The provincial plant protection service is putting out a tender for crop spraying drones, and I want us in it. Their village teams treat rice and orchards that tractors can't reach. They work from small vans with one pilot and one helper. We'd build about 300 a year. The tender is scored mostly on price, so parts and labour should stay under $4,000 each, first battery included. Teams must also be able to swap damaged parts with ordinary hand tools.

It has to lift 16 litres and hover for seven minutes with the tank full. It should be able to empty the tank within one flight, so at least 2.5 L/min in all, over a 4 m wide strip from 1.5 m above the crop. If one motor quits, it should come down under control, not drop. Ready to fly but without liquid, keep it under 27 kg so that two people can lift it. For the road, one person packs it by hand, propellers still on, to no more than 1.3 m across and 0.9 m high. Refilling and changing the battery need no tools either, and the filling hole should be at least 85 mm clear so they can pour from a bucket.

They land hard on field edges with liquid still aboard; design for three times the full weight. Everything gets wet with pesticide and is rinsed with a hose each evening. The stations already have chargers for 44.4 V lithium packs and a stock of spray nozzles with G1/4 studs, so it has to use both.

---

**What seven minutes with 16 litres asks**

The budget is 21 kg dry with the battery. I size lift for 40 kg at take-off, which allows 24 kg dry. At the 27 kg lifting limit, endurance would fail, so endurance sets the real mass limit.

A 44.4 V, 16 Ah pack holds 710 Wh. Using 78% of it gives 554 Wh, so seven minutes allows about 4.7 kW. The load cases are:

- hover: 390 N / 6 = 65 N a rotor
- hard manoeuvre: 150 N a rotor
- landing: 3 × 390 N / 4 ≈ 290 N a leg
- spraying: 16 L in 7 min = 2.3 L/min, so the 2.5 asked for is enough

**How many rotors, and how they pack**

| Choice | Option | Result |
|---|---|---|
| Rotors | Four, 30 inch | Hover power rises by √(6/4) to 5.6 kW: 5.9 min. A lost motor means a crash |
| | **Six, 30 inch** | 4.6 kW: 7.2 min. Four rotors can still carry the weight |
| | Eight, 26 inch | Same disc area, but two more motors, controllers and arms to pay for |
| Packing | Arms fold down | A nozzle 260 mm below the arm would swing in to about 190 mm from the centre, through the landing gear at 247 mm |
| | Arms fold level | At 130° the next arm's axis is about 417 mm away (452 × sin 60° / sin 70°) and its near side about 395 mm; the motor mount reaches 419 mm |
| | **Fold on a leaning hinge** | 15° of lean lifts the motor end about 80 mm, over the next arm |
| Frame | Carbon tube and plate | Lighter, but dearer |
| | **Aluminium tube and plate** | Serves the cost aim, and spare tube is cheap |

The motors stand 820 mm from the centre and from each neighbour. Propellers 762 mm across then pass 58 mm apart. With 24-inch propellers, hover power would rise by 30/24 to 5.75 kW, and the pack would last 5.8 min.

**Drive: torque needed and torque given**

A rotor should need 2.3 N m at 2,800 rpm in hover and 5.3 N m at 4,250 rpm for 150 N; both are estimates for the thrust stand. The frameless 100 rpm/V motor, bought as stator and magnet ring, gives 2.5 N m rated and 5.5 N m peak. It drives the propeller directly, so there is no reducer. Its 58 A peak is within the controller's 80 A. Speed is less sure: at 44.4 V, 4,250 rpm leaves only 1.9 V for the losses at 56 A, and the pack sags. Winding and pack resistance must be worked in before release; if 150 N is out of reach, the winding must change.

The shaft runs in two 6901 bearings, and a circlip under the lower one takes the lift. Blades turn on steel bushes between yoke and strap, so they can swing back.

**Arms and fold**

Take the moment at the outermost root bolts, as if the tapered nylon beyond them gave no support: 150 N × 658 mm = 99 N m. On a 40 × 1.5 tube that is 59 MPa, well under the roughly 240 MPa yield of 6061-T6. Outside the fold the moment is about half that, so the wall drops to 1 mm. Its cross bolt's holes lie near top and bottom: 150 N × 318 mm = 48 N m gives 41 MPa, or about 123 at a hole's edge, still half the yield.

The fold sees 150 N × 368 mm = 55 N m. The 5 mm hinge pin is loose in its lug and carries only an unlocked arm. A fluted M52 × 2 collar pulls the two sleeves' faces together. Hand-tight at 5 N m it clamps with only about 0.6 kN (5 N m / 8 mm, at a friction of 0.15). That resists about 15 N m (0.6 kN × 25 mm), less than the 24 N m of hover with a full tank. So one side of the joint already hangs on thread and flange in hover. The collar's are hard anodised and greased, but wear there is a known risk. Each collar must get a hand lever that springs flat, clear of the propeller, and is turned under the arm for packing, since a neighbour's drop rod then hangs close beside it. To keep the faces from tipping apart at full thrust takes 55 N m / 25 mm = 2.2 kN, so the lever must give 24 N m, enough even at a friction of 0.2 (2.2 kN × 11 mm); wear is to be tested. A pull of 160 N needs a lever 150 mm long, and the propeller's tip passes only about 90 mm above the tube's middle, so the lever's hinge, spring and catch are still to be worked out.

Loom and hose cross the fold 27 mm from the pin. Folding draws 27 mm × 130° = 61 mm, and coils in the inner tube hold 88 mm of slack.

**Tank, legs and spray line**

The tank hangs between the legs, with the liquid's middle 6 mm from the centre line. Its sides run parallel to the legs, and four M5 bolts enter blind inserts in closed bosses, so no fixing hole passes the wall. The filler is at the nose; the battery slides out to the rear.

Landing bends a leg most at the rung: 290 N × 56 mm = 16 N m, or 35 MPa in 20 × 2 tube. That tee is bonded on, so the leg has no hole there. A cross brace stops the legs from spreading. If one skid lands first, two legs take 585 N each, and 71 MPa even with the brace holding. Its other end is then on legs in the air, so how far it holds must be worked out. The bottom plate is 3 mm against the top's 2 mm, because the legs bend it.

Nozzles hang under the two side and two rear arms. The front arms would only repeat the rear ones' tracks. Four 015 tips pass 4 × 0.59 = 2.4 L/min at 3 bar and 3.3 at 5.8 bar. The pump's bypass opens at 6 bar, below the fittings' 10.

**Making 300 a year**

| Pieces | Material | Process and what it asks |
|---|---|---|
| Arm, leg, skid, rung and brace tubes | 6061-T6 | Sawn, jig-drilled, anodised; straight, with cross holes only |
| Plates, battery tray, decks, yoke, strap | 6061-T6 | Laser cut; top plate and tray also bent, yoke bored and tapped |
| Fold sleeves, collar, leg sockets, motor base and bell | 6061-T6 | Turned, most also milled; running seats in one chucking |
| Root sleeves, bearing spacers | 6061-T6 | Turned to length |
| Motor seat, tube clamp | A380 | Die-cast, 1,800 of each; 2° draft |
| Root halves, tees, tank clamps, rod feet | PA6-GF30 | Moulded; one root half serves above and below the tube |
| Motor shaft, blade bush | Stainless 303 | Turned |
| Canopy, lower shell; hatch | ASA | Vacuum formed, routed; hatch laser cut |
| Tank | HDPE | Rotomoulded; a blow mould is too dear for 300 |
| Neck ring, bosses; cap; drop rods | HDPE; PP; acetal | Turned, the cap's flutes milled; ring and bosses spin-welded |
| Seals, pads, bungs, skid sleeves; loom guides | Foam; PET | Cut from sheet, strip or tube |
| Distribution board | FR4 | Six layers of heavy copper |

The die-cast seat is at once motor seat, upper tube clamp and finned heat sink, which saves two pieces an arm. Motors' electrical parts, blades, bearings, controllers, pump, valves, nozzles, battery, avionics and screws are bought.

**Power and wiring**

Hover draws 4,600 W / 44.4 V = 104 A through an anti-spark plug, which is the only power cut. It is plugged in among the propellers, so the flight controller starts with the motors locked. They stay locked until the helper holds the lit safety switch under the body's rear edge, and for 15 s after that, time to walk 10 m at 0.7 m/s. Disarming after landing locks them again, and in flight the switch does nothing. Two leads feed the distribution board, and one plugged loom goes to each motor controller. Pump and sensor leads run up one front leg.

**Assembly and service**

1. Equip the tank. Build two side frames, then close them on brace and tank.
2. Screw on the bottom plate with its lower shell, then fit the board.
3. Build each arm aside with its motor, its root halves closed on a bead of silicone. Two of its six root bolts hold it until the top plate is on.
4. Add the top plate, avionics, canopy, propellers and battery.

With the canopy off, an arm is released by its six bolts, its motor plug and, where fitted, its hose. The plug lies just under the top plate's inner edge, so it is awkward to reach. With the battery out, a hatch under the body opens the way to the hose fittings.

**Check against the brief**

- 16 L: met by estimate, at about 19 L brim-full before the grooves take their share; to be checked by filling.
- Seven minutes: 7.2 by estimate; to be tested.
- 2.5 L/min: 3.3 at 5.8 bar by tip rating; to be tested.
- 4 m strip: 1.64 + 2 × 1.5 × tan 55° = 5.9 m at the fans' edges; evenness to be tested.
- One motor out: with the opposite one idled, four carry 98 N each of their 150, two turning each way. That takes about 3.5 N m (2.3 × 98 / 65), above the motors' rated 2.5, so it serves only for a short descent. The dead motor's two neighbours turn alike, so levelling also swings the drone round: the flight controller is set to give up heading and stay level. Control is to be tested.
- Under 27 kg: 21 kg budgeted, perhaps 24 in aluminium; to be weighed.
- Packed size: met, about 1.12 m across and 0.77 m high, propellers in line with their arms.
- Refilling and battery change by hand: met, with a screw cap, hook-and-loop straps and a pull-out plug. Packing by hand: missed. Hand-tight collars don't hold the arms at full thrust; their levers are to be worked out and the pull on them tried.
- Filling hole: met, 98 mm.
- Hard landing: the leg's stress is low on level ground; landing on one skid is still to be worked out, and plate and joints are to be drop-tested.
- Evening hose-down: to be tried with a direct jet. An open notch for the aerial would leave the body only splash-proof, so foam 23 mm wide fills that 22 mm notch, and the body breathes through a membrane under the bottom plate. Silicone fills the 0.5 mm seams between the halves of the arm roots. The four 6 mm hoses pierce tight holes in blind grommets, where open 8 mm ones would leave 1 mm all round. The motor mounts' 0.5 mm seams are still open, and neither the plugs inside nor the main socket are sealed: sealed plugs and a socket cap must be chosen.
- Existing chargers and nozzles: met for voltage, 44.4 V, and thread, G1/4; the chargers' plug is to be checked.
- Ordinary tools: met for bolted parts; bonded tubes are replaced with their sleeve or tee. For an arm's tube, the hinge pin must be driven out, and for the inner tube the pressed root sleeves too, which is to be tried with hammer and punch.
- 300 a year: the processes suit it.
- $4,000: not costed. Aluminium instead of carbon, and rotomoulding, serve it. Parts and labour must be priced before we bid.

Two more trade-offs remain. Calm liquid is a need still missed: the tank has no baffles, so a half-full load will slosh. Rotomoulding forms no inner walls, so upright grooves in the tank's sides must break the waves; they take a little of its 19 L and are to be tried half full. Their depth, and a place between the hangers' bosses where they still leave the mould, have to be worked out. Six motors at peak draw 348 A for seconds, against the main plug's 350 A. The flight controller gets no current reading, so it caps the sum of the six throttles, which costs some climb; heating tests of the plug are to set the figure.

The model that follows has no collar levers, tank grooves, sealed plugs or socket cap yet, and all of these hold up its release.

design.py (build123d, millimetres) builds the pieces and their assembly, and ends with product, the parts list, where each made piece names the folder of its shop programs. Its other words: bodies: what moves as one, the first standing still; joins: how the copies of a body hold; joints: a tree, each at 0 in the pose drawn; stops: copies that meet at the end of a range; cables: drawn only; order: each copy with the way it comes from, and how far; show: about six seconds of the product at work; carries: the load of its use; yearly: how many are made in a year; spec: the ratings, loads, sizes and flows of such a product; drives: what moves each axis; tools: tool points with their payload; balances: it walks, flies, swims or balances. Part 1 of 4:

FILE: design.py
"""Six-rotor crop sprayer: 1640 motor diagonal, 16 L tank, 30 inch folding propellers, arms that fold at mid length."""

import math
from functools import cache

from build123d import *


# Layout. The nose and the filler are toward -y; arm 1 points along +x, and the others follow anticlockwise.
ARMS, ARM_R, ARM_Z = 6, 820, 520
SPRAY_ARMS = 4  # the two side arms and the two rear arms carry nozzles
ROTOR_POSE = [150, 60, 165, 140, 40, 105]
M3_CLEAR, M3_WIDE, M4_CLEAR, M4_SNUG, M5_SNUG = 3.4, 4, 4.5, 4.2, 5.2
LEAD_IN, DRAFT = 0.5, 1
CLAMP_GAP = 0.25  # each half of a tube clamp stops this short of the middle, so that the screws squeeze the tube

TUBE_D, TUBE_WALL, OUTER_WALL, PLATE_T = 40, 1.5, 1, 2  # the outer tube carries half the inner one's moment
PEG_D, PEG_H, PEG_HOLE = 6, 3, 6.2  # pegs that clock the tubes
LOOM_D, HOSE_D, BUNG_T, BUNG_LOOM_AT, BUNG_HOSE_AT = 9, 6, 6, (-4, 1), (9, -5)

# Arm root, one half: rows of (x, half width, height, corner radius)
ROOT_FROM, ROOT_H, ROOT_WALL = 104, 23, 2.2
ROOT_ROWS = [(ROOT_FROM, 32, ROOT_H, 3), (172, 32, ROOT_H, 3), (190, 29, ROOT_H, 6), (220, 25.5, ROOT_H, 13), (255, 23.5, 22.6, 20), (300, 21.5, 21.3, 20.8)]
ROOT_BOLT_X, ROOT_BOLT_Y, ROOT_RIB_X, BOSS_D, RIB_T = (118, 140, 162), 26, (178, 195, 225), 9.5, 2
ROOT_SLEEVE_D, ROOT_SLEEVE_PRESS, ROOT_BOSS_D, ROOT_SQUEEZE = 8, 0.06, 12.5, 0.06  # the sleeves, and what the halves squeeze the tube when the plates sit on them
ROOT_SEAL, ROOT_SEAL_WINDOW, ROOT_SEAL_T = (72, 50), (57.5, 46), 4  # wide and high

# Centre plates, twelve-sided: (to an arm's side, to a side between two arms)
BOTTOM_PLATE, TOP_PLATE, TOP_OPENING = (186, 180), (174, 168), 128
BOTTOM_T = 3  # the bottom plate is the thicker one, since the legs bend it
BOTTOM_Z, TOP_Z = ARM_Z - ROOT_H - BOTTOM_T, ARM_Z + ROOT_H  # the plates' undersides
TAB_AT, TAB_W, TAB_R, TAB_DROP, TAB_HOLE_DROP = (30, 150, 210, 330), 20, 5, 25, 16  # tabs for the canopy screws
HEAD_WAY, DRIVER_WAY = 8.5, 38  # in the top plate, over each root's own two bolts and over each leg socket's screws
CLINCH_M3_HOLE, CLINCH_M4_HOLE = 4.2, 5.4
HOSE_HOLE, HOSE_HOLE_AT, LEAD_HOLE = 12, (84, 12), 25
LEAD_BORE, LEAD_FLANGE, LEAD_SKIN = 19, 31, 0.8  # the leads' blind grommets
POWER_HOLE_AT, PUMP_HOLE_AT = (0, 39), (0, -80)
MEMBRANE_AT, MEMBRANE_HOLE, MEMBRANE_DISC = (0, 108), 12, (24, 0.3)  # the body breathes here; the disc is across and thick
AERIAL_AZIMUTH, AERIAL_R, AERIAL_TAB_W, AERIAL_HOLE = 30, 198, 14, 6.5
AERIAL_LEAD_D, AERIAL_LEAD_Z = 1.8, 3.5  # the lead's height over the bottom plate
AERIAL_SEAL_R, AERIAL_SEAL_SET = (180, 190), 0.5  # from and to; what the canopy's notch squeezes it on each side

# Canopy and lower shell
COVER_T, COVER_R, SKIRT_DRAFT = 2, 5, 3
RIM_Z, WAIST_Z, CREASE_Z, CROWN_Z = 488, 546, 562, 645
SKIRT = (192, 185.5)  # at the rim: to an arm's side, to a side between two arms
LIP_OUT, LIP_H = 3, 5  # the rim flares out, which stiffens it and leads it over the gasket
SHOULDERS = {0: 153, 30: 158}  # azimuth: how far out the shoulder meets the crease
DOME = {0: (148, 122, 54), 36: (152, 128, 70), 90: (176, 137, 48)}  # azimuth: how far out at the crease, at DOME_MID_Z and at the crown
DOME_MID_Z, NOTCH_W, NOTCH_PLAY, AERIAL_NOTCH = 601, 62, 0.5, (22, 505)
SHELL_Z, SHELL_RIM = 462, (183, 177)
SHELL_THINNING = 0.25  # forming leaves the sides this much thinner than the floor
SHELL_LEAN = {0: 40, 30: 36, 60: 24, 90: 12}  # azimuth: the wall's lean from upright
SHELL_POST_D, SHELL_POST_HOLE, END_POST_Y, SIDE_POST_AT = 8, 5, 150, (140, 40)
SHELL_LEAD_AT = (88, 114)  # the leads rise beside the battery's way out
HATCH_D, HATCH_OPENING, HATCH_POST_R, HATCH_POSTS_AT = 140, 112, 63, (158, 338)  # hand hole under the manifold
LEG_CUTOUT, LEG_CUTOUT_R = (86, 148, 47), 16  # from x, to x, wide
GASKET_T, GASKET_SET, GASKET_W, GASKET_CRUSH = 4, 2.6, 12, 1.2  # free and squeezed, wide, and what the canopy presses its edge in

# Fold, about its own x; the pin stands on the +y side
FOLD_AT, FOLD_RANGE, PIVOT_Y = 452, 130, 19
FOLD_LEAN = 15  # lifts a folded arm over its neighbour
SLEEVE_D, SLEEVE_BORE, BARREL_D, FOLD_WAY = 44, 40.2, 49.7, 28
SWING_L, SWING_SEAT, SWING_BOLT = 60, 20, 50
THREAD_D, THREAD_PITCH, THREAD_FROM, THREAD_TO, THREAD_RELIEF = 52, 2, 20, 29, (52.4, 4.15)  # M52 x 2 on the swing sleeve; the relief is in the collar
THREAD_PLAY = 0.15  # off the diameters of the sleeve's thread (6e), so that it runs in the hard anodised collar
FIXED_L, FIXED_SEAT, FIXED_BOLT, FIXED_SHOULDER = 77, -17, -70.5, -14
KNUCKLE_R, LUG_W, FORK_W, KNUCKLE_PLAY, PIN_D = 5, 13, 24, 0.2, 5  # the pin carries the unlocked arm only
CATCH_X, CATCH_PLAY = -8, 0.5  # where the collar's nose stands when it holds the arm folded
GUIDE_T, GUIDE_OPENING, GUIDE_EDGE = 2, 27, -2
LOOM_Y, LOOM_Z, HOSE_Z = -8, 3.5, -4.5  # on the far side from the pin, so that the fold bends loom and hose to R27 and draws 61
COIL_FROM, COIL_R, COIL_PITCH, COIL_QUARTERS = -305, 13.5, 85, 10  # both are heat-set coils in the inner tube: 88 of slack, which they draw back
COLLAR_D, COLLAR_BORE, COLLAR_FLANGE_T, COLLAR_FLANGE_BORE = 58, 49.85, 6, 44.2
RING_CORD, RING_GROOVE_D, RING_GROOVE_W = 1.5, 46.4, 2  # O-ring 44 x 1.5, squeezed by a fifth
COLLAR_FROM = FIXED_SHOULDER - COLLAR_FLANGE_T
COLLAR_FLUTES, FLUTE_D, FLUTE_DEPTH, FLUTE_L = 12, 10, 1, 32

# Motor seat and tube clamp, from the motor's axis: rows as for the root
SEAT_H, SEAT_WALL, SEAT_DRAFT, MOUNT_TAIL = 31, 2, 2, -165
SEAT_ROWS = [(MOUNT_TAIL, 24, 22.5, 17), (-138, 25, SEAT_H, 6), (30, 25, SEAT_H, 6), (51, 21, SEAT_H, 6)]
CLAMP_H, CLAMP_WALL, CLAMP_BOSS_H, SEAT_BOSS_H, SEAT_TAP, SEAT_DRILL = 23.5, 1.6, 13, 13.5, 8.5, 10
CLAMP_ROWS = [(MOUNT_TAIL, 24, CLAMP_H, 20), (34, 24, CLAMP_H, 20), (51, 20.5, 13, 9)]
MOUNT_X, MOUNT_Y, TAIL_X, MOUNT_BOSS_D, MOUNT_PAD = 24, 25.5, (-155, -121), 10, 0.15
TUBE_END, CLAMP_PEG_X = -112, -138  # the tube ends in the tail, and leaves the rest of the mount to the controller
FIN_FROM, FIN_TO, FIN_H, FIN_T, FIN_PITCH, FINS = -134, -52, 3, 1.6, 4.4, 7
LAMP_Z, LAMP_HOLE = 23, 4
NOSE_HOLE, NOSE_HOLE_X = 10, 43  # the hose leaves the clamp by a grommet
MOTOR_SCREW_AT, MOTOR_PAD_T, PILOT_D, PILOT_H = 15, 4, 28, 2
ESC_SIZE, ESC_X, PLUGS_Z, PHASE_Y, LAMP_LEAD_Y = (85, 35, 19), -64, 14, -3, 8

# Motor, heights above the arm's axis
MOTOR_D, BASE_T, BASE_HUB_D, BASE_STEP_D, BASE_BORE = 92, 6, 32, 36, 21
VENT_D, VENT_R, BASE_VENTS = 14, 33, 8
PHASE_BUSH_BORE, PHASE_BUSH_PRESS, PHASE_WAY = 11, 0.2, 15.8  # a rubber sleeve lines the leads' vent; the seat's hole under it passes their plug
FAN_SLOTS, FAN_SLOT_W, FAN_SLOT_R, FAN_SLOT_Z = 12, 10, 34, 63  # the webs between them fling the air out
BEARING_D, BEARING_BORE, BEARING_W = 24, 12, 6  # 6901
STATOR_D, STATOR_H, STATOR_Z, STATOR_SLOTS, MAGNETS = 81, 20, 41, 36, 42
BELL_FROM, BELL_ROOF, BELL_TOP, BELL_BORE, HUB_D, HUB_Z = 38, 65, 68, 89, 40, 72
BASE_TOP = BELL_ROOF - 1
SHAFT_SEAT_D, SHAFT_HEAD_T, SHAFT_TAIL, YOKE_PILOT = 14, 3, 3, 18
SHAFT_HEAD_D = YOKE_PILOT - 0.05
CLIP_GROOVE_D, CLIP_GROOVE_W = 11.5, 1.1  # DIN 471, 12 x 1

# Propeller, 30 x 9 inch. The blades are carbon-filled nylon, bought in pairs that are matched in mass and moment.
PROP_R, PROP_PITCH, BLADE_PIVOT, HUB_PCD = 381, 229, 28, 31
YOKE_T, STRAP_T, WASHER_T, WASHER_D, EYE_T, EYE_D, EYE_R, BUSH_D = 6, 3, 0.5, 22, 9, 32, 3, 8
WAVE_D, WAVE_BORE, WAVE_T, WAVE_H, WAVE_FREE = 21.6, 17.8, 0.3, 1.2, 2.06  # presses a blade between its washers with 30 N
BUSH_FLANGE_D, BUSH_FLANGE_T = 17.5, 0.8  # centres the wave washer and keeps it from going flat
YOKE_END_R, STRAP_END_R, STRAP_WAIST = 12, 11, 13
BLADE_Z = HUB_Z + YOKE_T + WAVE_H + WASHER_T + EYE_T / 2
STRAP_Z = BLADE_Z + EYE_T / 2 + WASHER_T
# from the pivot: (x, chord, thickness, share of the aerofoil's shape, twist and camber, rise); the eye's full section runs on into the neck
BLADE_ROWS = [(0, 30, 8.2, 0, 0), (18, 28, 8.2, 0, 0), (38, 38, 7.8, 0.5, -0.3), (60, 57, 7.1, 0.85, -0.6), (90, 72, 6.5, 1, -0.6), (125, 77, 5.9, 1, 0), (165, 74, 5.2, 1, 1),
              (210, 67, 4.4, 1, 2.4), (255, 58, 3.6, 1, 4), (295, 48, 2.9, 1, 5.7), (325, 39, 2.3, 1, 7), (343, 29, 1.9, 1, 8), (PROP_R - BLADE_PIVOT, 17, 1.6, 1, 8.6)]
BLADE_LEAD, BLADE_EDGE = 0.42, 0.6  # share of the chord ahead of the pivot's line; trailing edge
BLADE_CAMBER = 0.05  # a rotor lifts 65 N at 2800 rpm and 2.3 N m, and 150 N at 4250 rpm and 5.3 N m
BLADE_SWING = (-136, 141)  # until a blade meets a hub screw or the other blade

# Landing gear
LEG_D, LEG_WALL, BRACE_WALL, LEG_Y, SPLAY, SKID_X, SKID_L = 20, 2, 1.5, 72, 21.5, 303, 494
SLEEVE_FOAM_D, SLEEVE_FOAM_BORE, SLEEVE_FOAM_L, BRACE_Z, TANK_CLAMP_Z = 30, 19.5, 152, 157, 337
SKID_Z = SLEEVE_FOAM_D / 2
TEE_D, TEE_BORE, TEE_RUN, TEE_BRANCH, TEE_SEAT, TEE_BOLT, TEE_PAD = 26, 20.2, 40, 38, 12, 27, 13.5
TANK_CLAMP_L, TANK_CLAMP_REACH, TANK_CLAMP_BOSS = 34, 21, 13
SOCKET_D, SOCKET_L, SOCKET_NECK_D, SOCKET_SEAT, SOCKET_BOLT, SOCKET_SCREW, SOCKET_WAY = 40, 52, 27, 18, 40, 9, 12
SOCKET_BODY_L, SOCKET_TAP = 20, 8.5


def up_leg(z):
    """How far along a leg, from the skid's axis, that height lies."""
    return (z - SKID_Z) / math.cos(math.radians(SPLAY))


def leg_x(z):
    return SKID_X - (z - SKID_Z) * math.tan(math.radians(SPLAY))


# Tank, from its girth. Its faces stand TANK_R outside these profiles; azimuth: [(how far out, z), ...]
TANK_Z, TANK_WALL, TANK_R, TANK_TOP, TANK_BOTTOM = 315, 3, 10, 69, -129
NUT_HEAD_T, PUMP_SLOPE, PUMP_Y, SUMP_Y = 1, 14, 140, (15, 65)
TANK_SIDE = leg_x(TANK_Z) - (TANK_CLAMP_REACH + NUT_HEAD_T + TANK_R) / math.cos(math.radians(SPLAY))  # parallel to the legs
TANK_PROFILES = {
    0: [(TANK_SIDE - TANK_TOP * math.tan(math.radians(SPLAY)), TANK_TOP), (TANK_SIDE, 0), (130, -70), (56, TANK_BOTTOM)],
    -48: [(176, TANK_TOP), (212, 0), (193, -58), (105, TANK_BOTTOM)],
    -90: [(222, TANK_TOP), (255, 0), (232, -66), (125, -119), (-SUMP_Y[0], TANK_BOTTOM)],
    45: [(155, TANK_TOP), (214, 0), (160, TANK_BOTTOM)],
    90: [(150, TANK_TOP), (222, 0), (200, TANK_BOTTOM + (200 - SUMP_Y[1]) * math.tan(math.radians(PUMP_SLOPE))), (SUMP_Y[1], TANK_BOTTOM)],
}  # a rotomoulded tank has no baffles
BAY_Z, BAY_HALF, BAY_FRONT, BAY_R, BAY_RIM_R = 40, 86, -118, 8, 7  # the battery's recess
CAP_Y, CAP_Z, CAP_TILT, CAP_D, CAP_H, CAP_T = -263, 418, PUMP_SLOPE, 133, 16, 3.5
CAP_DISH_D, CAP_DISH, CAP_FLUTES, CAP_VENT = 106, 1.5, 24, 6
NECK_THREAD, NECK_PITCH, NECK_RELIEF, NECK_BORE, NECK_OPENING = 124, 3, 5, 98, 104
CAP_SEAL_T, CAP_SEAL_SET = 3, 2  # closed-cell foam, free and squeezed by hand
NECK_LAND, NECK_R, NECK_WAIST, NECK_CHIN = -21, 62, -89, -182  # from the cap's top
OUTLET_AT, OUTLET_D, OUTLET_L, OUTLET_SPIGOT, OUTLET_BORE = (12, 40), 28, 20, 16, 10
LEVEL_AT, LEVEL_BOSS_L, LEVEL_SPIGOT = (-30, 40), 6, 18
G14_D, G14_PITCH, G14_DEPTH, G14_STUD = 13.16, 1.337, 10, 7  # G1/4
PUMP_FEET, PUMP_AXIS_Z, PUMP_PORT_Y, PUMP_PORT_X = [(x, y) for x in (-36, 36) for y in (-26, 12)], -31, 32, 33
TANK_INSERT = {4: (9, 11), 5: (12, 13)}  # thread: across and long; heat-set into closed bosses, so that no hole passes the wall

# Battery and its tray
BATTERY, BATTERY_Y, STRAP_Y, STRAP_W, WEBBING_T = (165, 225, 66), 12, (-40, 50), 25, 2
TRAY_FROM, TRAY_TO, TRAY_SCREWS = -92, 200, [(x, y) for x in (-73, 73) for y in (-75, 100)]
STOP_W, STOP_L = 60, 12  # the padded lip that the pack slides up to
PLUG_X, PLUG_Y, PLUG_STUDS, PLUG_FLANGE_T, PLUG_POLE_Y = 113, 212, [(8, -22.5), (8, 22.5)], 4, 8.5  # on an ear beside the pack's way out
EAR_X, EAR_Y = (60, 144), (178, 216)
TRAY_WINDOW, TRAY_WINDOW_PITCH, TRAY_WINDOW_Y, PAD_T = (54, 76), (70, 90), 52, 5
TRAY_LIFT = 4  # the straps pass under the tray
TRAY_Z = TANK_Z + BAY_Z + TRAY_LIFT

# Drop rod, heights from the arm's axis
ROD_D, ROD_BORE, ROD_FROM, ROD_TO, NOZZLE_TIP = 18, 8, -95, -200, -260
ROD_THREAD, ROD_PITCH, ROD_THREAD_L, ROD_RELIEF, ROD_NOSE_D = 16, 1.5, 9, (13.8, 2.65), 14  # M16 x 1.5
FOOT_SOCKET_D, FOOT_SOCKET_CORE, FOOT_SOCKET_L, FOOT_TAP, ROD_SEAL_BORE, ROD_SEAL_CORD, ROD_SEAL_SET = 21, 14.5, 16, 11.5, 10, 2, 1.5  # O-ring 10 x 2
FOOT_T, FOOT_W, FOOT_SCREW_Y, INLET_Z, INLET_L, INLET_D, INLET_TAP = 5, FOOT_SOCKET_D, 14.5, -56, 20, 12, 7
VALVE_Z, NOZZLE_CAP_Z = -220, -238

# Distribution board and avionics
BOARD_D, BOARD_T, BOARD_LIFT, STACK = 124, 2, 9, [(x, y) for x in (-38, 38) for y in (-22, 22)]
BOARD_Z = BOTTOM_Z + BOTTOM_T + BOARD_LIFT
OUTLET_PAD_R, OUTLET_PAD_Y, POWER_PAD_X, AUX_PAD_X, AUX_SOCKET_Y, SIGNAL_AT = 46, 3.6, 7, 2.5, 52, (55, 330)
DECK, DECK_T, DECK_POSTS = (88, 78), 1.5, (25, 40)
DECK_Z = [BOARD_Z + BOARD_T + DECK_POSTS[0], BOARD_Z + BOARD_T + DECK_T + sum(DECK_POSTS)]
CONTROLLER, DAMPER_T, MODULE, MODULE_Y, RADIO_R = (46, 72, 20), 3, (48, 34, 14), 112, 90
MANIFOLD_D, MANIFOLD_H, MANIFOLD_PORT_Z, MANIFOLD_SCREWS = 56, 27, -20, [(-12, -12), (12, -12)]
STATUS_AT, TIE_Z, TIE_REACH = (24, 140), (245, 295), 15

UP, DOWN = (Align.CENTER, Align.CENTER, Align.MIN), (Align.CENTER, Align.CENTER, Align.MAX)
CUT = Mode.SUBTRACT


# ---------------------------------------------------------------- shapes that several pieces use

def tan(degrees):
    return math.tan(math.radians(degrees))


def polar(r, degrees, z=0):
    return Vector(r * math.cos(math.radians(degrees)), r * math.sin(math.radians(degrees)), z)


def facing(at, way):
    """A place at that point, with its z that way."""
    return Location(Plane(at, z_dir=way))


def rod(d, start, way, length, end_d=None):
    """A cylinder, or a cone if end_d is given."""
    plane = Plane(start, z_dir=way)
    return Solid.make_cone(d / 2, end_d / 2, length, plane) if end_d else Solid.make_cylinder(d / 2, length, plane)


def drafted(d, start, way, length, degrees=DRAFT):
    """A boss or pin that is d across at its start and narrows by the draft."""
    return rod(d, start, way, length, d - 2 * length * tan(degrees))


def about_z(points):
    """The half section [(diameter, z), ...] of a piece that is turned about z."""
    return Face(Wire.make_polygon([(d / 2, 0, z) for d, z in points]))


def about_x(points):
    return Face(Wire.make_polygon([(x, d / 2, 0) for d, x in points]))


def arch(x, w, h, r, foot, lean, draft):
    """A half shell's section at x: w to each side at its foot, h high, with round shoulders; lean drafts an end face."""
    top = w - (h - foot) * tan(draft)
    face = Face(Wire.make_polygon([(x + (z - foot) * tan(lean), y, z) for y, z in ((-w, foot), (w, foot), (top, h), (-top, h))]))
    return face.fillet_2d(r, [v for v in face.vertices() if v.Z > h - 0.01])


def arches(rows, wall=0, draft=DRAFT):
    """Sections of a half shell's skin, or with wall of the room inside it, which reaches past the parting."""
    ramps = [math.atan2(b[2] - a[2], b[0] - a[0]) for a, b in zip(rows, rows[1:])]
    shifts = [1, *(math.tan((a + b) / 2) for a, b in zip(ramps, ramps[1:])), -1]  # keep the wall even under a ramp
    leans = [draft, *[0] * (len(rows) - 2), -draft]
    return [arch(x + shift * wall, w - wall, h - wall, max(r - wall, 0.8), -1 if wall else CLAMP_GAP, lean, draft) for (x, w, h, r), shift, lean in zip(rows, shifts, leans)]


def cross_rib(x, height, draft=DRAFT):
    """A rib across a half shell, RIB_T thick at the parting and thicker toward the roof."""
    grow = (height + 2) * tan(draft)
    side = Face(Wire.make_polygon([(x - RIB_T / 2, -40, -2), (x + RIB_T / 2, -40, -2), (x + RIB_T / 2 + grow, -40, height), (x - RIB_T / 2 - grow, -40, height)]))
    return Solid.extrude(side, (0, 80, 0))


def all_round(by_azimuth):
    """The entries for one quarter, mirrored into the other three."""
    return {b % 360: v for a, v in by_azimuth.items() for b in (a, -a, 180 - a, 180 + a)}


def facet(azimuth, upper, lower, inward=0):
    """The plane that looks toward azimuth and passes through two points (how far out, z), moved inward."""
    normal = polar(upper[1] - lower[1], azimuth, lower[0] - upper[0]).normalized()
    return Plane(polar(upper[0], azimuth, upper[1]) - normal * inward, z_dir=normal)


def faceted(planes, low, high, radius):
    """A block from low to high, cut back to the planes, then grown by radius, which rounds each edge."""
    with BuildPart(mode=Mode.PRIVATE) as block:
        with Locations((0, 0, low)):
            Box(900, 900, high - low, align=UP)
        for plane in planes:
            split(bisect_by=plane, keep=Keep.BOTTOM)
        offset(amount=radius, kind=Kind.ARC)
    return block.part.solid()


def twelve_sided(to_arm, between):
    """Corners of the outline that has a side square to each arm and one between each two."""
    half = (between - to_arm * math.cos(math.radians(30))) / math.sin(math.radians(30))
    return [tuple(Vector(to_arm, s * half).rotate(Axis.Z, 60 * k))[:2] for k in range(ARMS) for s in (-1, 1)]


def round_arms(points, count=ARMS):
    return [tuple(Vector(*p).rotate(Axis.Z, 60 * k))[:2] for k in range(count) for p in points]


def drilled_tube(d, wall, length, holes):
    """A tube along z; holes: (z, azimuth, diameter, through both walls)."""
    with BuildPart() as tube:
        with BuildSketch():
            Circle(d / 2)
            Circle(d / 2 - wall, mode=CUT)
        extrude(amount=length)
        for z, azimuth, size, both in holes:
            add(rod(size, polar(d, azimuth, z), polar(-1, azimuth), 2 * d if both else d), mode=CUT)
    return tube.part


def flat_ring(outside, bore, thick):
    with BuildPart() as ring:
        with BuildSketch():
            Circle(outside / 2)
            Circle(bore / 2, mode=CUT)
        extrude(amount=thick)
    return ring.part


def o_ring(bore, cord):
    with BuildPart() as ring:
        Torus((bore + cord) / 2, cord / 2)
    return ring.part


def turned(points):
    with BuildPart() as piece:
        revolve(about_z(points), Axis.Z)
    return piece.part


# ---------------------------------------------------------------- covers

def skirt_out(between, z):
    return SKIRT[between] - (z - RIM_Z) * tan(SKIRT_DRAFT)


@cache
def dome(wall):
    """The crown: four vaults that cut each other."""
    foot = CREASE_Z - 4
    with BuildPart(mode=Mode.PRIVATE) as crown:
        with Locations((0, 0, foot)):
            Box(500, 500, CROWN_Z - wall - foot, align=UP)
        for azimuth, outs in all_round(DOME).items():
            arc = Edge.make_three_point_arc(*(polar(d, azimuth, z) for d, z in zip(outs, (CREASE_Z, DOME_MID_Z, CROWN_Z))))
            across = polar(1, azimuth + 90)
            if azimuth < 180:
                for side in (0, 180):
                    vault = rod(2 * (arc.radius - wall), arc.arc_center - across * 400, across, 800).rotate(Axis.Z, side)
                    add(vault, mode=Mode.INTERSECT)
        fillet([e for e in crown.edges() if e.center().Z > foot + 0.1], COVER_R - wall)
    return crown.part.solid()


@cache
def canopy_body(wall=0):
    """The canopy's outside, or with wall its inside; both reach below the rim."""
    planes = [facet(a, (skirt_out(a % 60 > 0, CREASE_Z), CREASE_Z), (SKIRT[a % 60 > 0], RIM_Z), COVER_R) for a in range(0, 360, 30)]
    planes += [facet(a, (out, CREASE_Z), (skirt_out(a % 60 > 0, WAIST_Z), WAIST_Z), COVER_R) for a, out in all_round(SHOULDERS).items()]
    lip = [facet(a, (skirt_out(a % 60 > 0, RIM_Z + LIP_H), RIM_Z + LIP_H), (SKIRT[a % 60 > 0] + LIP_OUT, RIM_Z), COVER_R) for a in range(0, 360, 30)]
    foot = faceted(lip, RIM_Z - 30, RIM_Z + 20, COVER_R - wall).split(Plane.XY.offset(RIM_Z - 12))
    return faceted(planes, RIM_Z - 5, CREASE_Z - COVER_R, COVER_R - wall).fuse(dome(wall), foot)


def canopy_screw(azimuth, wall=0):
    """The place of a canopy screw on the skirt's outside, or wall further in."""
    z = TOP_Z + PLATE_T - TAB_HOLE_DROP
    normal = polar(1, azimuth, tan(SKIRT_DRAFT)).normalized()
    return facing(polar(skirt_out(True, z), azimuth, z) - normal * wall, normal)


def make_canopy():
    """Vacuum formed; its origin lies on the floor under the centre."""
    with BuildPart() as canopy:
        add(canopy_body())
        add(canopy_body(COVER_T), mode=CUT)
        split(bisect_by=Plane.XY.offset(RIM_Z))
        with Locations((0, 0, TOP_Z + NOTCH_PLAY)), PolarLocations(SKIRT[0], ARMS):
            Box(24, NOTCH_W, 80, align=DOWN, mode=CUT)
        with Locations(Rot(0, 0, AERIAL_AZIMUTH) * Pos(SKIRT[1], 0, AERIAL_NOTCH[1])):
            Box(24, AERIAL_NOTCH[0], 40, align=DOWN, mode=CUT)
        with Locations(*map(canopy_screw, TAB_AT)):
            Cylinder(M3_WIDE / 2, 10, mode=CUT)
    return canopy.part


SHELL_TOP = BOTTOM_Z - GASKET_SET
HATCH_POSTS = [tuple(polar(HATCH_POST_R, a))[:2] for a in HATCH_POSTS_AT]
SHELL_POSTS = [(0, s * END_POST_Y) for s in (-1, 1)] + [(sx * SIDE_POST_AT[0], sy * SIDE_POST_AT[1]) for sx in (-1, 1) for sy in (-1, 1)] + HATCH_POSTS
LEG_CUTOUTS = [(sx * (LEG_CUTOUT[0] + LEG_CUTOUT[1]) / 2, sy * LEG_Y) for sx in (-1, 1) for sy in (-1, 1)]


@cache
def shell_body(wall=0):
    inward = COVER_R + (0 if wall else SHELL_THINNING)
    planes = [facet(a, (SHELL_RIM[a % 60 > 0], SHELL_TOP), (SHELL_RIM[a % 60 > 0] - 10 * tan(lean), SHELL_TOP - 10), inward) for a, lean in all_round(SHELL_LEAN).items()]
    return faceted(planes, SHELL_Z + COVER_R, SHELL_TOP + 8, COVER_R - wall)


def make_lower_shell():
    with BuildPart() as shell:
        add(shell_body())
        add(shell_body(COVER_T), mode=CUT)
        split(bisect_by=Plane.XY.offset(SHELL_TOP), keep=Keep.BOTTOM)
        with BuildSketch(Plane.XY.offset(SHELL_Z - 1)):
            with Locations(*LEG_CUTOUTS):
                RectangleRounded(LEG_CUTOUT[1] - LEG_CUTOUT[0], LEG_CUTOUT[2], LEG_CUTOUT_R)
            with Locations(*SHELL_POSTS):
                Circle(SHELL_POST_HOLE / 2)
            with Locations(SHELL_LEAD_AT):
                Circle(LEAD_HOLE / 2)
            Circle(HATCH_OPENING / 2)
        extrude(amount=SHELL_TOP - SHELL_Z, mode=CUT)
    return shell.part


def make_shell_hatch():
    """With the battery out, two screws open the way to the hoses' fittings"""
    with BuildPart() as hatch:
        with BuildSketch():
            Circle(HATCH_D / 2)
            with Locations(*HATCH_POSTS):
                Circle(M4_CLEAR / 2, mode=CUT)
        extrude(amount=COVER_T)
    return hatch.part


def make_shell_gasket():
    """Its edge seals the canopy's skirt to the bottom plate, and its face the lower shell, which drains by the legs' cut-outs"""
    edge = [round(skirt_out(between, BOTTOM_Z) - COVER_T + GASKET_CRUSH, 1) for between in (0, 1)]
    with BuildPart() as gasket:
        with BuildSketch():
            Polygon(*twelve_sided(*edge), align=None)
            Polygon(*twelve_sided(*(d - GASKET_W for d in edge)), align=None, mode=CUT)
        extrude(amount=GASKET_T)
    return gasket.part


def make_root_seal():
    """Stuck inside the canopy round an arm's notch, it closes on the root"""
    with BuildPart() as seal:
        with BuildSketch() as flat:
            Rectangle(*ROOT_SEAL, align=(Align.CENTER, Align.MIN))
            Rectangle(*ROOT_SEAL_WINDOW, align=(Align.CENTER, Align.MIN), mode=CUT)
            fillet(flat.vertices().filter_by(lambda v: v.Y > 1), 4)
        extrude(amount=ROOT_SEAL_T)
    return seal.part


def make_aerial_seal():
    """Stuck astride the aerial's tab, it fills the canopy's notch. A knife cut lets the aerial's lead into its hole"""
    inner, outer = AERIAL_SEAL_R
    outward = (Align.MIN, Align.CENTER, Align.MIN)
    with BuildPart() as seal:
        with Locations((inner, 0, 0)):
            Box(outer - inner, AERIAL_NOTCH[0] + 2 * AERIAL_SEAL_SET, AERIAL_NOTCH[1] - BOTTOM_Z + AERIAL_SEAL_SET, align=outward)
            Box(outer - inner, AERIAL_TAB_W, BOTTOM_T, align=outward, mode=CUT)
        add(rod(AERIAL_LEAD_D, (inner - 1, 0, BOTTOM_T + AERIAL_LEAD_Z), (1, 0, 0), outer - inner + 2), mode=CUT)
    return seal.part


def make_tube_bung():
    """Shuts each end of an arm, grips loom and hose, and keeps them off the tube's edge. A knife cut lets each into its hole"""
    with BuildPart() as bung:
        with BuildSketch():
            Circle(TUBE_D / 2 - TUBE_WALL + 1)
            for at, d in ((BUNG_LOOM_AT, LOOM_D), (BUNG_HOSE_AT, HOSE_D)):
                with Locations(at):
                    Circle(d / 2, mode=CUT)
        extrude(amount=BUNG_T)
    return bung.part


# ---------------------------------------------------------------- centre frame

# The middle pair of a root's bolts holds its arm on the bottom plate by itself; the other four also clamp the top plate.
OWN_BOLTS, PLATE_BOLTS = (round_arms([(x, s * ROOT_BOLT_Y) for x in places for s in (-1, 1)]) for places in (ROOT_BOLT_X[1:2], ROOT_BOLT_X[::2]))
ROOT_HOLES = [(x, s * ROOT_BOLT_Y) for x in ROOT_BOLT_X for s in (-1, 1)]
ROOT_BOLTS = round_arms(ROOT_HOLES)
SOCKET_MIDDLES = [(sx * leg_x(BOTTOM_Z), sy * LEG_Y) for sx in (-1, 1) for sy in (-1, 1)]
SOCKET_SCREWS = [(x + a * SOCKET_SCREW, y + b * SOCKET_SCREW) for x, y in SOCKET_MIDDLES for a in (-1, 1) for b in (-1, 1)]
HOSE_HOLES = round_arms([HOSE_HOLE_AT], SPRAY_ARMS)


def make_bottom_plate():
    with BuildPart() as plate:
        with BuildSketch() as flat:
            Polygon(*twelve_sided(*BOTTOM_PLATE), align=None)
            fillet(flat.vertices(), 5)
            with Locations(Rot(0, 0, AERIAL_AZIMUTH) * Pos(AERIAL_R - 15, 0)):
                SlotCenterToCenter(30, AERIAL_TAB_W)
            for size, places in ((CLINCH_M4_HOLE, ROOT_BOLTS), (M4_CLEAR, SOCKET_SCREWS + SHELL_POSTS), (CLINCH_M3_HOLE, STACK), (M3_CLEAR, MANIFOLD_SCREWS),
                                 (HOSE_HOLE, HOSE_HOLES), (LEAD_HOLE, [POWER_HOLE_AT, PUMP_HOLE_AT]), (AERIAL_HOLE, [polar(AERIAL_R, AERIAL_AZIMUTH)]), (MEMBRANE_HOLE, [MEMBRANE_AT])):
                with Locations(*places):
                    Circle(size / 2, mode=CUT)
        extrude(amount=BOTTOM_T)
    return plate.part


TAB_BEND = 90 - SKIRT_DRAFT
# where a tab's bend begins, so that its outside lies on the canopy's inside
TAB_ROOT = skirt_out(True, TOP_Z - TAB_R) - (COVER_T + PLATE_T + TAB_R) / math.cos(math.radians(SKIRT_DRAFT))
TAB_L = TAB_DROP - TAB_R - PLATE_T


def top_plate_flat(tab_end):
    """The top plate's outline and holes, with its tabs out to tab_end."""
    with BuildSketch(mode=Mode.PRIVATE) as flat:
        Polygon(*twelve_sided(*TOP_PLATE), align=None)
        fillet(flat.vertices(), 5)
        with Locations(*(Rot(0, 0, a) * Pos(tab_end, 0) for a in TAB_AT)):
            Rectangle(60, TAB_W, align=(Align.MAX, Align.CENTER))
        Circle(TOP_OPENING / 2, mode=CUT)
        for size, places in ((M4_CLEAR, PLATE_BOLTS), (HEAD_WAY, OWN_BOLTS), (DRIVER_WAY, SOCKET_MIDDLES)):
            with Locations(*places):
                Circle(size / 2, mode=CUT)
    return flat.sketch


def make_top_plate():
    with BuildPart() as plate:
        extrude(top_plate_flat(TAB_ROOT), PLATE_T)
        for a in TAB_AT:
            end = Plane(polar(TAB_ROOT, a, PLATE_T / 2), x_dir=polar(1, a + 90), z_dir=polar(1, a)) * Face.make_rect(TAB_W, PLATE_T)
            bend = Axis(polar(TAB_ROOT, a, -TAB_R), polar(1, a + 90))
            revolve(end, bend, TAB_BEND)
            extrude(end.rotate(bend, TAB_BEND), TAB_L)
            with Locations(Pos(0, 0, -TOP_Z) * canopy_screw(a)):
                Cylinder(CLINCH_M3_HOLE / 2, 12, mode=CUT)
    return plate.part


@cache
def root_skin():
    sections = arches(ROOT_ROWS)
    return Solid.make_loft([s.outer_wire() for s in sections[:2]]).fuse(Solid.make_loft([s.outer_wire() for s in sections[1:]]))


@cache
def root_room():
    """What the core takes out of a root half: pockets between ribs and bosses, the tube's bed and the pilots of the sleeves' holes."""
    sections = arches(ROOT_ROWS[:-1], ROOT_WALL)
    with BuildPart(mode=Mode.PRIVATE) as room:
        loft(sections[:2])
        loft(sections[1:])
        for x in ROOT_BOLT_X + ROOT_RIB_X:
            add(cross_rib(x, ROOT_H, 0.6), mode=CUT)
        for x, y in ROOT_HOLES:
            add(drafted(ROOT_BOSS_D, (x, y, ROOT_H), (0, 0, -1), ROOT_H + 2, 0.6), mode=CUT)
        add(rod(TUBE_D - ROOT_SQUEEZE, (ROOT_FROM - 5, 0, 0), (1, 0, 0), 220))
        add(drafted(PEG_D, (ROOT_BOLT_X[0], 0, ROOT_H - 2), (0, 0, -1), PEG_H + 1), mode=CUT)
        for x, y in ROOT_HOLES:
            add(drafted(ROOT_SLEEVE_D - 0.4, (x, y, -1), (0, 0, 1), ROOT_H + 2, 0.6))
    return room.part


def make_root_half():
    """Two of these clamp an arm tube between the plates, and flare it into the body."""
    with BuildPart() as half:
        add(root_skin())
        add(root_room(), mode=CUT)
        with Locations(*ROOT_HOLES):
            Cylinder((ROOT_SLEEVE_D - ROOT_SLEEVE_PRESS) / 2, ROOT_H, align=UP, mode=CUT)
    return half.part


ROOT_SLEEVE_OUTSIDE = [(ROOT_SLEEVE_D - 0.6, -ROOT_H), (ROOT_SLEEVE_D, 1 - ROOT_H), (ROOT_SLEEVE_D, ROOT_H)]


def make_root_sleeve():
    """Six are pressed through both halves of a root. They key the halves together against the arm's moment, and the bolts clamp the plates on them, not on nylon"""
    return turned(ROOT_SLEEVE_OUTSIDE + [(M4_CLEAR, ROOT_H), (M4_CLEAR, -ROOT_H)])


# The tubes' own z runs outward and their x points up, so a hole's azimuth is its lean. The root's pegs stand at the inner end, where the tube isn't bent.
INNER_TUBE_L, OUTER_TUBE_FROM = FOLD_AT + FIXED_SEAT - GUIDE_T - ROOT_FROM, FOLD_AT + SWING_SEAT + GUIDE_T
OUTER_TUBE_L = ARM_R + TUBE_END - OUTER_TUBE_FROM
INNER_TUBE_HOLES = [(ROOT_BOLT_X[0] - ROOT_FROM, 0, PEG_HOLE, True), (FOLD_AT + FIXED_BOLT - ROOT_FROM, FOLD_LEAN, M4_SNUG, True)]
OUTER_TUBE_HOLES = [(FOLD_AT + SWING_BOLT - OUTER_TUBE_FROM, FOLD_LEAN, M4_SNUG, True), (ARM_R + CLAMP_PEG_X - OUTER_TUBE_FROM, 180, PEG_HOLE, False)]


def make_inner_tube():
    return drilled_tube(TUBE_D, TUBE_WALL, INNER_TUBE_L, INNER_TUBE_HOLES)


def make_outer_tube():
    return drilled_tube(TUBE_D, OUTER_WALL, OUTER_TUBE_L, OUTER_TUBE_HOLES)


# ---------------------------------------------------------------- fold

CREST = BARREL_D / 2 - PIVOT_Y  # from the pin to the barrel's outside


def notch_floor(way):
    """The floor of the notches beside the bars; the other sleeve's bar comes to rest on it when the arm is folded."""
    normal = Vector(-way * math.sin(math.radians(FOLD_RANGE)), -math.cos(math.radians(FOLD_RANGE)))
    return Plane(Vector(0, PIVOT_Y) - normal * CREST, x_dir=(0, 0, 1), z_dir=normal)


def knuckle_waste(way, bars):
    """What the mill takes from the end of a sleeve that lies toward way along x, to leave its hinge bars [(from z, to z), ...]."""
    with BuildPart(mode=Mode.PRIVATE) as waste:
        with Locations((-way * KNUCKLE_R, 0, 0)):
            Box(2 * KNUCKLE_R, 60, 60)
        for low, high in bars:
            with BuildSketch(Plane.XY.offset(low)):
                with Locations((0, PIVOT_Y + (CREST - KNUCKLE_R) / 2)):
                    SlotOverall(KNUCKLE_R + CREST, 2 * KNUCKLE_R, rotation=90)
            extrude(amount=high - low, mode=CUT)
        edges = [-30, *(z for bar in bars for z in bar), 30]
        for low, high in zip(edges[::2], edges[1::2]):
            with Locations(notch_floor(way) * Pos((low + high) / 2, 0)):
                Box(high - low, 50, 20, align=UP)
    return waste.part


FORK_BARS = [(-FORK_W / 2, -LUG_W / 2 - KNUCKLE_PLAY), (LUG_W / 2 + KNUCKLE_PLAY, FORK_W / 2)]
LUG_BARS = [(-LUG_W / 2, LUG_W / 2)]
PIN_PRESS, PIN_RUN = PIN_D - 0.02, PIN_D + 0.2  # the lug is loose on the pin, so that the butting faces close and the collar takes the flight loads
THREAD_CHAMFER = 1.15
FIXED_OUTSIDE = [(BARREL_D, KNUCKLE_R), (BARREL_D, FIXED_SHOULDER), (SLEEVE_D, FIXED_SHOULDER), (SLEEVE_D, 1.5 - FIXED_L), (SLEEVE_D - 2 * LEAD_IN, -FIXED_L)]
FIXED_INSIDE = [(SLEEVE_BORE + 2 * LEAD_IN, -FIXED_L), (SLEEVE_BORE, LEAD_IN - FIXED_L), (SLEEVE_BORE, FIXED_SEAT), (FOLD_WAY, FIXED_SEAT), (FOLD_WAY, KNUCKLE_R)]
SWING_OUTSIDE = [(BARREL_D, -KNUCKLE_R), (BARREL_D, THREAD_FROM - THREAD_CHAMFER), (THREAD_D, THREAD_FROM), (THREAD_D, THREAD_TO), (BARREL_D, THREAD_TO + THREAD_CHAMFER),
                 (SLEEVE_D, THREAD_TO + THREAD_CHAMFER), (SLEEVE_D, SWING_L - LEAD_IN), (SLEEVE_D - 2 * LEAD_IN, SWING_L)]
SWING_INSIDE = [(SLEEVE_BORE + 2 * LEAD_IN, SWING_L), (SLEEVE_BORE, SWING_L - LEAD_IN), (SLEEVE_BORE, SWING_SEAT), (FOLD_WAY, SWING_SEAT), (FOLD_WAY, -KNUCKLE_R)]
FOLDED = Pos(0, PIVOT_Y) * Rot(0, 0, -FOLD_RANGE) * Pos(0, -PIVOT_Y)  # where the fixed sleeve lies, seen from the folded swing sleeve
CATCH_D, CATCH_FLOOR = COLLAR_D + 2 * CATCH_PLAY, CATCH_X + CATCH_PLAY


def make_fixed_sleeve():
    with BuildPart() as sleeve:
        revolve(about_x(FIXED_OUTSIDE + FIXED_INSIDE), Axis.X)
        add(knuckle_waste(-1, FORK_BARS), mode=CUT)
        with Locations((0, PIVOT_Y)):
            Cylinder(PIN_PRESS / 2, 60, mode=CUT)
        with Locations((FIXED_BOLT, 0)):
            Cylinder(M4_SNUG / 2, 60, mode=CUT)
    return sleeve.part


def make_swing_sleeve():
    """Folded, it offers a groove to the collar's nose, which slides over the lug's heel and keeps the arm from swinging out."""
    catch = Solid.revolve(about_x([(BARREL_D, CATCH_FLOOR), (CATCH_D, CATCH_FLOOR), (CATCH_D, -FIXED_L), (BARREL_D, -FIXED_L)]), 360, Axis.X).rotate(Axis.X, 180).moved(FOLDED)
    with BuildPart() as sleeve:
        revolve(about_x(SWING_OUTSIDE + SWING_INSIDE), Axis.X)
        add(knuckle_waste(1, LUG_BARS), mode=CUT)
        add(catch, mode=CUT)
        with Locations((0, PIVOT_Y)):
            Cylinder(PIN_RUN / 2, 60, mode=CUT)
        with Locations((SWING_BOLT, 0)):
            Cylinder(M4_SNUG / 2, 60, mode=CUT)
    return sleeve.part


RELIEF_TO = THREAD_FROM - 2
RELIEF_FROM, RING_X = RELIEF_TO - THREAD_RELIEF[1], COLLAR_FROM + COLLAR_FLANGE_T / 2
RING_GROOVE = (RING_X + RING_GROOVE_W / 2, RING_X - RING_GROOVE_W / 2)
COLLAR_OUTSIDE = [(COLLAR_D - 6, COLLAR_FROM), (COLLAR_D, COLLAR_FROM + 3), (COLLAR_D, THREAD_TO - LEAD_IN), (COLLAR_D - 2 * LEAD_IN, THREAD_TO)]
COLLAR_INSIDE = [(THREAD_D, THREAD_TO), (THREAD_D, RELIEF_TO), (THREAD_RELIEF[0], RELIEF_TO), (THREAD_RELIEF[0], RELIEF_FROM), (COLLAR_BORE, RELIEF_FROM), (COLLAR_BORE, FIXED_SHOULDER),
                 (COLLAR_FLANGE_BORE + 0.6, FIXED_SHOULDER), (COLLAR_FLANGE_BORE, FIXED_SHOULDER - 0.3), (COLLAR_FLANGE_BORE, RING_GROOVE[0]), (RING_GROOVE_D, RING_GROOVE[0]),
                 (RING_GROOVE_D, RING_GROOVE[1]), (COLLAR_FLANGE_BORE, RING_GROOVE[1]), (COLLAR_FLANGE_BORE, COLLAR_FROM)]


def make_lock_collar():
    """A union nut: its flange pulls on the fixed sleeve's shoulder and its thread on the swing sleeve, which clamps the butting faces together.
    The O-ring in its flange drags on the fixed sleeve all the way, so it stays where it is put. Thread and flange are hard anodised and greased."""
    with BuildPart() as collar:
        revolve(about_x(COLLAR_OUTSIDE + COLLAR_INSIDE), Axis.X)
        with BuildSketch(Plane.YZ.offset(COLLAR_FROM)):
            with PolarLocations(COLLAR_D / 2 - FLUTE_DEPTH + FLUTE_D / 2, COLLAR_FLUTES):
                Circle(FLUTE_D / 2)
        extrude(amount=FLUTE_L, mode=CUT)
    return collar.part


def make_loom_guide():
    """Bonded in under each tube's end, it keeps loom and hose off the metal and away from the pin; the loom's plug passes its window"""
    with BuildPart() as guide:
        with BuildSketch(mode=Mode.PRIVATE) as window:
            Circle(GUIDE_OPENING / 2)
            split(bisect_by=Plane.XZ.offset(-GUIDE_EDGE))
            fillet(window.vertices().group_by(Axis.Y)[-1], 3)
        with BuildSketch():
            Circle(TUBE_D / 2)
            add(window.sketch, mode=CUT)
        extrude(amount=GUIDE_T)
    return guide.part


# ---------------------------------------------------------------- motor mount

MOUNT_SCREWS = [(MOUNT_X, s * MOUNT_Y) for s in (-1, 1)]
TAIL_SCREWS = [(x, s * MOUNT_Y) for x in TAIL_X for s in (-1, 1)]
CLAMP_SCREWS = MOUNT_SCREWS + TAIL_SCREWS
MOTOR_SCREWS = [(sx * MOTOR_SCREW_AT, sy * MOTOR_SCREW_AT) for sx in (-1, 1) for sy in (-1, 1)]
SEAT_NOSE = SEAT_ROWS[-1][0] - (LAMP_Z - CLAMP_GAP) * tan(SEAT_DRAFT)
LAMP_PLACE = Pos(SEAT_NOSE, 0, LAMP_Z) * Rot(0, 90 - SEAT_DRAFT, 0)


def mount_bosses(high):
    """The bosses stop short of the middle, so that the tail's screws squeeze the tube; the front ones meet on pads once it is gripped."""
    return ([drafted(MOUNT_BOSS_D, (x, y, CLAMP_GAP), (0, 0, 1), high - CLAMP_GAP, SEAT_DRAFT) for x, y in CLAMP_SCREWS]
            + [drafted(MOUNT_BOSS_D - 1.5, (x, y, CLAMP_GAP), (0, 0, -1), MOUNT_PAD, 30) for x, y in MOUNT_SCREWS])


def mount_way():
    """The tube's bed, which runs on through the ribs for the leads and the hose."""
    return rod(TUBE_D, (MOUNT_TAIL - 5, 0, 0), (1, 0, 0), MOUNT_X + 14 - MOUNT_TAIL)


@cache
def seat_skin():
    with BuildPart(mode=Mode.PRIVATE) as skin:
        loft(arches(SEAT_ROWS, draft=SEAT_DRAFT), ruled=True)
        add(mount_bosses(SEAT_BOSS_H))
        with BuildSketch(Plane.XY.offset(SEAT_H)):
            with Locations(((FIN_FROM + FIN_TO) / 2, 0)), GridLocations(1, FIN_PITCH, 1, FINS):
                Rectangle(FIN_TO - FIN_FROM, FIN_T)
        extrude(amount=FIN_H, taper=3)
    return skin.part


@cache
def seat_room():
    with BuildPart(mode=Mode.PRIVATE) as room:
        loft(arches(SEAT_ROWS, SEAT_WALL, SEAT_DRAFT), ruled=True)
        for x in (*TAIL_X, TUBE_END - 2, MOUNT_X - 1):
            add(cross_rib(x, SEAT_H, 1.5), mode=CUT)
        for x, y in CLAMP_SCREWS:
            add(drafted(MOUNT_BOSS_D + 1, (x, y, SEAT_H), (0, 0, -1), SEAT_H + 2), mode=CUT)
        for x, y in MOTOR_SCREWS:
            add(drafted(BOSS_D - 0.5, (x, y, SEAT_H), (0, 0, -1), MOTOR_PAD_T, 3), mode=CUT)
            add(drafted(M4_CLEAR + 0.5, (x, y, SEAT_H - MOTOR_PAD_T - 1), (0, 0, 1), MOTOR_PAD_T + 2, 3))
        for x, y in CLAMP_SCREWS:
            add(drafted(3, (x, y, -1), (0, 0, 1), SEAT_DRILL, 1.5))  # cored for the tap drill
        add(mount_way())
        add(drafted(PILOT_D + 0.4, (0, 0, SEAT_H - 3), (0, 0, 1), 4, 3))  # 0.1 over the motor's pilot at its mouth
        add(drafted(PHASE_WAY, (VENT_R, 0, SEAT_H - 3), (0, 0, 1), 4, 3))
    return room.part


def make_motor_seat():
    """Die-cast: the upper half of the tube clamp, the motor's seat and the controller's finned heat sink."""
    with BuildPart() as seat:
        add(seat_skin())
        add(seat_room(), mode=CUT)
        with Locations(*CLAMP_SCREWS):
            Cylinder(2, SEAT_TAP, align=UP, mode=CUT)  # M4
            Cylinder(1.65, SEAT_DRILL, align=UP, mode=CUT)
        with Locations(LAMP_PLACE):
            Cylinder(LAMP_HOLE / 2, 8, mode=CUT)
    return seat.part


FOOT_SCREWS = [(0, s * FOOT_SCREW_Y) for s in (-1, 1)]
FOOT_BOSS_H = 12
CHIN_FROM, CHIN_TO = Vector(CLAMP_ROWS[1][0], 0, CLAMP_H), Vector(CLAMP_ROWS[2][0] - (CLAMP_ROWS[2][2] - CLAMP_GAP) * tan(SEAT_DRAFT), 0, CLAMP_ROWS[2][2])
CHIN = CHIN_TO - CHIN_FROM
NOSE_HOLE_PLACE = Location(Plane(CHIN_FROM + CHIN * (NOSE_HOLE_X - CHIN_FROM.X) / CHIN.X, x_dir=CHIN, z_dir=(-CHIN.Z, 0, CHIN.X)))


@cache
def clamp_skin():
    with BuildPart(mode=Mode.PRIVATE) as skin:
        loft(arches(CLAMP_ROWS, draft=SEAT_DRAFT), ruled=True)
        add(mount_bosses(CLAMP_BOSS_H))
        for x, y in FOOT_SCREWS:
            add(drafted(BOSS_D - 1.5, (x, y, 14), (0, 0, 1), CLAMP_H - 14, SEAT_DRAFT))
    return skin.part


@cache
def clamp_room():
    with BuildPart(mode=Mode.PRIVATE) as room:
        loft(arches(CLAMP_ROWS, CLAMP_WALL, SEAT_DRAFT), ruled=True)
        for x in (*TAIL_X, CLAMP_PEG_X, TUBE_END - 2, ESC_X, 0, MOUNT_X):
            add(cross_rib(x, CLAMP_H, 1.5), mode=CUT)
        for x, y in CLAMP_SCREWS:
            add(drafted(MOUNT_BOSS_D + 1, (x, y, CLAMP_H), (0, 0, -1), CLAMP_H + 2, SEAT_DRAFT), mode=CUT)
        for x, y in FOOT_SCREWS:
            add(drafted(BOSS_D - 1.5, (x, y, CLAMP_H), (0, 0, -1), 16, SEAT_DRAFT), mode=CUT)
        add(mount_way())
        add(drafted(PEG_D + 0.2, (CLAMP_PEG_X, 0, CLAMP_H - 1), (0, 0, -1), PEG_H + 2, SEAT_DRAFT), mode=CUT)
        for x, y in CLAMP_SCREWS:
            add(drafted(M4_CLEAR + 0.8, (x, y, -1), (0, 0, 1), CLAMP_BOSS_H + 1, SEAT_DRAFT))
    return room.part

def clamp_pins():
    """What the cavity's pins take out: room beside the wall for the screw heads."""
    return [rod(7.4, (x, y, CLAMP_BOSS_H), (0, 0, 1), 12, 8.6) for x, y in CLAMP_SCREWS]


def make_tube_clamp():
    """Die-cast: the lower half of the tube clamp, drawn upside down. Its peg clocks the mount on the tube, and it carries the drop rod."""
    with BuildPart() as clamp:
        add(clamp_skin())
        add(clamp_room(), mode=CUT)
        add(clamp_pins(), mode=CUT)
        with Locations((0, 0, CLAMP_H)), Locations(*FOOT_SCREWS):
            Cylinder(1.5, FOOT_BOSS_H, align=DOWN, mode=CUT)  # M3
        with Locations(NOSE_HOLE_PLACE):
            Cylinder(NOSE_HOLE / 2, 6, mode=CUT)
    return clamp.part


# ---------------------------------------------------------------- motor and propeller

BASE_FOOT = SEAT_H - PILOT_H
BASE_OUTSIDE = [(PILOT_D - 2 * LEAD_IN, BASE_FOOT), (PILOT_D, BASE_FOOT + LEAD_IN), (PILOT_D, SEAT_H), (MOTOR_D - 1, SEAT_H), (MOTOR_D, SEAT_H + 0.5), (MOTOR_D, SEAT_H + BASE_T),
                (BASE_STEP_D, SEAT_H + BASE_T), (BASE_STEP_D, STATOR_Z), (BASE_HUB_D, STATOR_Z), (BASE_HUB_D, BASE_TOP - LEAD_IN), (BASE_HUB_D - 2 * LEAD_IN, BASE_TOP)]
BEARING_FIT = BEARING_D - 0.01  # M7; retaining compound holds the outer rings when the hub is warm
VENTS = [tuple(polar(VENT_R, 360 * k / BASE_VENTS))[:2] for k in range(BASE_VENTS)]
HUB_SCREWS = [tuple(polar(HUB_PCD / 2, a))[:2] for a in range(45, 360, 90)]
PIVOTS = [(BLADE_PIVOT, 0), (-BLADE_PIVOT, 0)]
BASE_INSIDE = [(BEARING_FIT + 0.6, BASE_TOP), (BEARING_FIT, BASE_TOP - 0.3), (BEARING_FIT, BASE_TOP - BEARING_W), (BASE_BORE, BASE_TOP - BEARING_W),
               (BASE_BORE, SEAT_H + BEARING_W), (BEARING_FIT, SEAT_H + BEARING_W), (BEARING_FIT, BASE_FOOT + 0.3), (BEARING_FIT + 0.6, BASE_FOOT)]


def make_motor_base():
    with BuildPart() as base:
        revolve(about_z(BASE_OUTSIDE + BASE_INSIDE), Axis.Z)
        with BuildSketch(Plane.XY.offset(SEAT_H)):
            with Locations(*VENTS):
                Circle(VENT_D / 2)  # cooling air comes in, water drains, and one passes the leads
            with Locations(*MOTOR_SCREWS):
                Circle(2)  # M4
        extrude(amount=BASE_T, mode=CUT)
    return base.part


BELL_OUTSIDE = [(MOTOR_D, BELL_FROM), (MOTOR_D, BELL_TOP - 1.5), (MOTOR_D - 3, BELL_TOP), (HUB_D, BELL_TOP), (HUB_D, HUB_Z - LEAD_IN), (HUB_D - 2 * LEAD_IN, HUB_Z)]
MAGNET_FROM, MAGNET_TO = STATOR_Z - 1, STATOR_Z + STATOR_H + 1
BELL_INSIDE = [(SHAFT_SEAT_D, BELL_ROOF), (BELL_BORE - 3, BELL_ROOF), (BELL_BORE - 3, MAGNET_TO), (BELL_BORE, MAGNET_TO), (BELL_BORE, BELL_FROM + LEAD_IN), (BELL_BORE + 2 * LEAD_IN, BELL_FROM)]


def make_motor_bell():
    """Its slotted rim is a radial fan that draws air up through the windings."""
    with BuildPart() as bell:
        revolve(about_z(BELL_OUTSIDE + [(SHAFT_SEAT_D, HUB_Z)] + BELL_INSIDE), Axis.Z)
        with Locations((0, 0, HUB_Z)), Locations(*HUB_SCREWS):
            Cylinder(1.5, HUB_Z - BELL_ROOF, align=DOWN, mode=CUT)  # M3
        with BuildSketch(Plane.XY.offset(FAN_SLOT_Z)):
            with PolarLocations(FAN_SLOT_R + FAN_SLOT_W, FAN_SLOTS):
                SlotCenterToCenter(2 * FAN_SLOT_W, FAN_SLOT_W)
        extrude(amount=BELL_TOP - FAN_SLOT_Z, mode=CUT)
    return bell.part


SPACER_D, SPACER_BORE, SPACER_L = 15, BEARING_BORE + 0.2, BASE_TOP - SEAT_H - 2 * BEARING_W


def make_bearing_spacer():
    """Stands between the inner rings, so that the shaft is pressed in without a load on the balls"""
    return flat_ring(SPACER_D, SPACER_BORE, SPACER_L)


SHAFT_PRESS = SHAFT_SEAT_D + 0.04
SHAFT_OUTSIDE = [(BEARING_BORE - 2 * LEAD_IN, SEAT_H - SHAFT_TAIL), (BEARING_BORE, SEAT_H - SHAFT_TAIL + LEAD_IN), (BEARING_BORE, BASE_TOP), (SHAFT_PRESS - 0.6, BASE_TOP),
                 (SHAFT_PRESS, BASE_TOP + 0.8), (SHAFT_PRESS, HUB_Z), (SHAFT_HEAD_D, HUB_Z), (SHAFT_HEAD_D, HUB_Z + SHAFT_HEAD_T - LEAD_IN),
                 (SHAFT_HEAD_D - 2 * LEAD_IN, HUB_Z + SHAFT_HEAD_T)]


def make_motor_shaft():
    with BuildPart() as shaft:
        revolve(about_z([(0, SEAT_H - SHAFT_TAIL), *SHAFT_OUTSIDE, (0, HUB_Z + SHAFT_HEAD_T)]), Axis.Z)
        revolve(about_z([(CLIP_GROOVE_D, SEAT_H), (20, SEAT_H), (20, SEAT_H - CLIP_GROOVE_W), (CLIP_GROOVE_D, SEAT_H - CLIP_GROOVE_W)]), Axis.Z, mode=CUT)
    return shaft.part


def make_propeller_yoke():
    with BuildPart() as yoke:
        with BuildSketch() as flat:
            SlotCenterToCenter(2 * BLADE_PIVOT, 2 * YOKE_END_R)
            Circle(HUB_D / 2 + 1)
            fillet([v for v in flat.vertices() if abs(v.X) < HUB_D / 2], 8)
            Circle(YOKE_PILOT / 2, mode=CUT)  # pilots on the shaft's head
            with Locations(*HUB_SCREWS):
                Circle(M3_CLEAR / 2, mode=CUT)
            with Locations(*PIVOTS):
                Circle(2.5, mode=CUT)  # M5
        extrude(amount=YOKE_T)
    return yoke.part
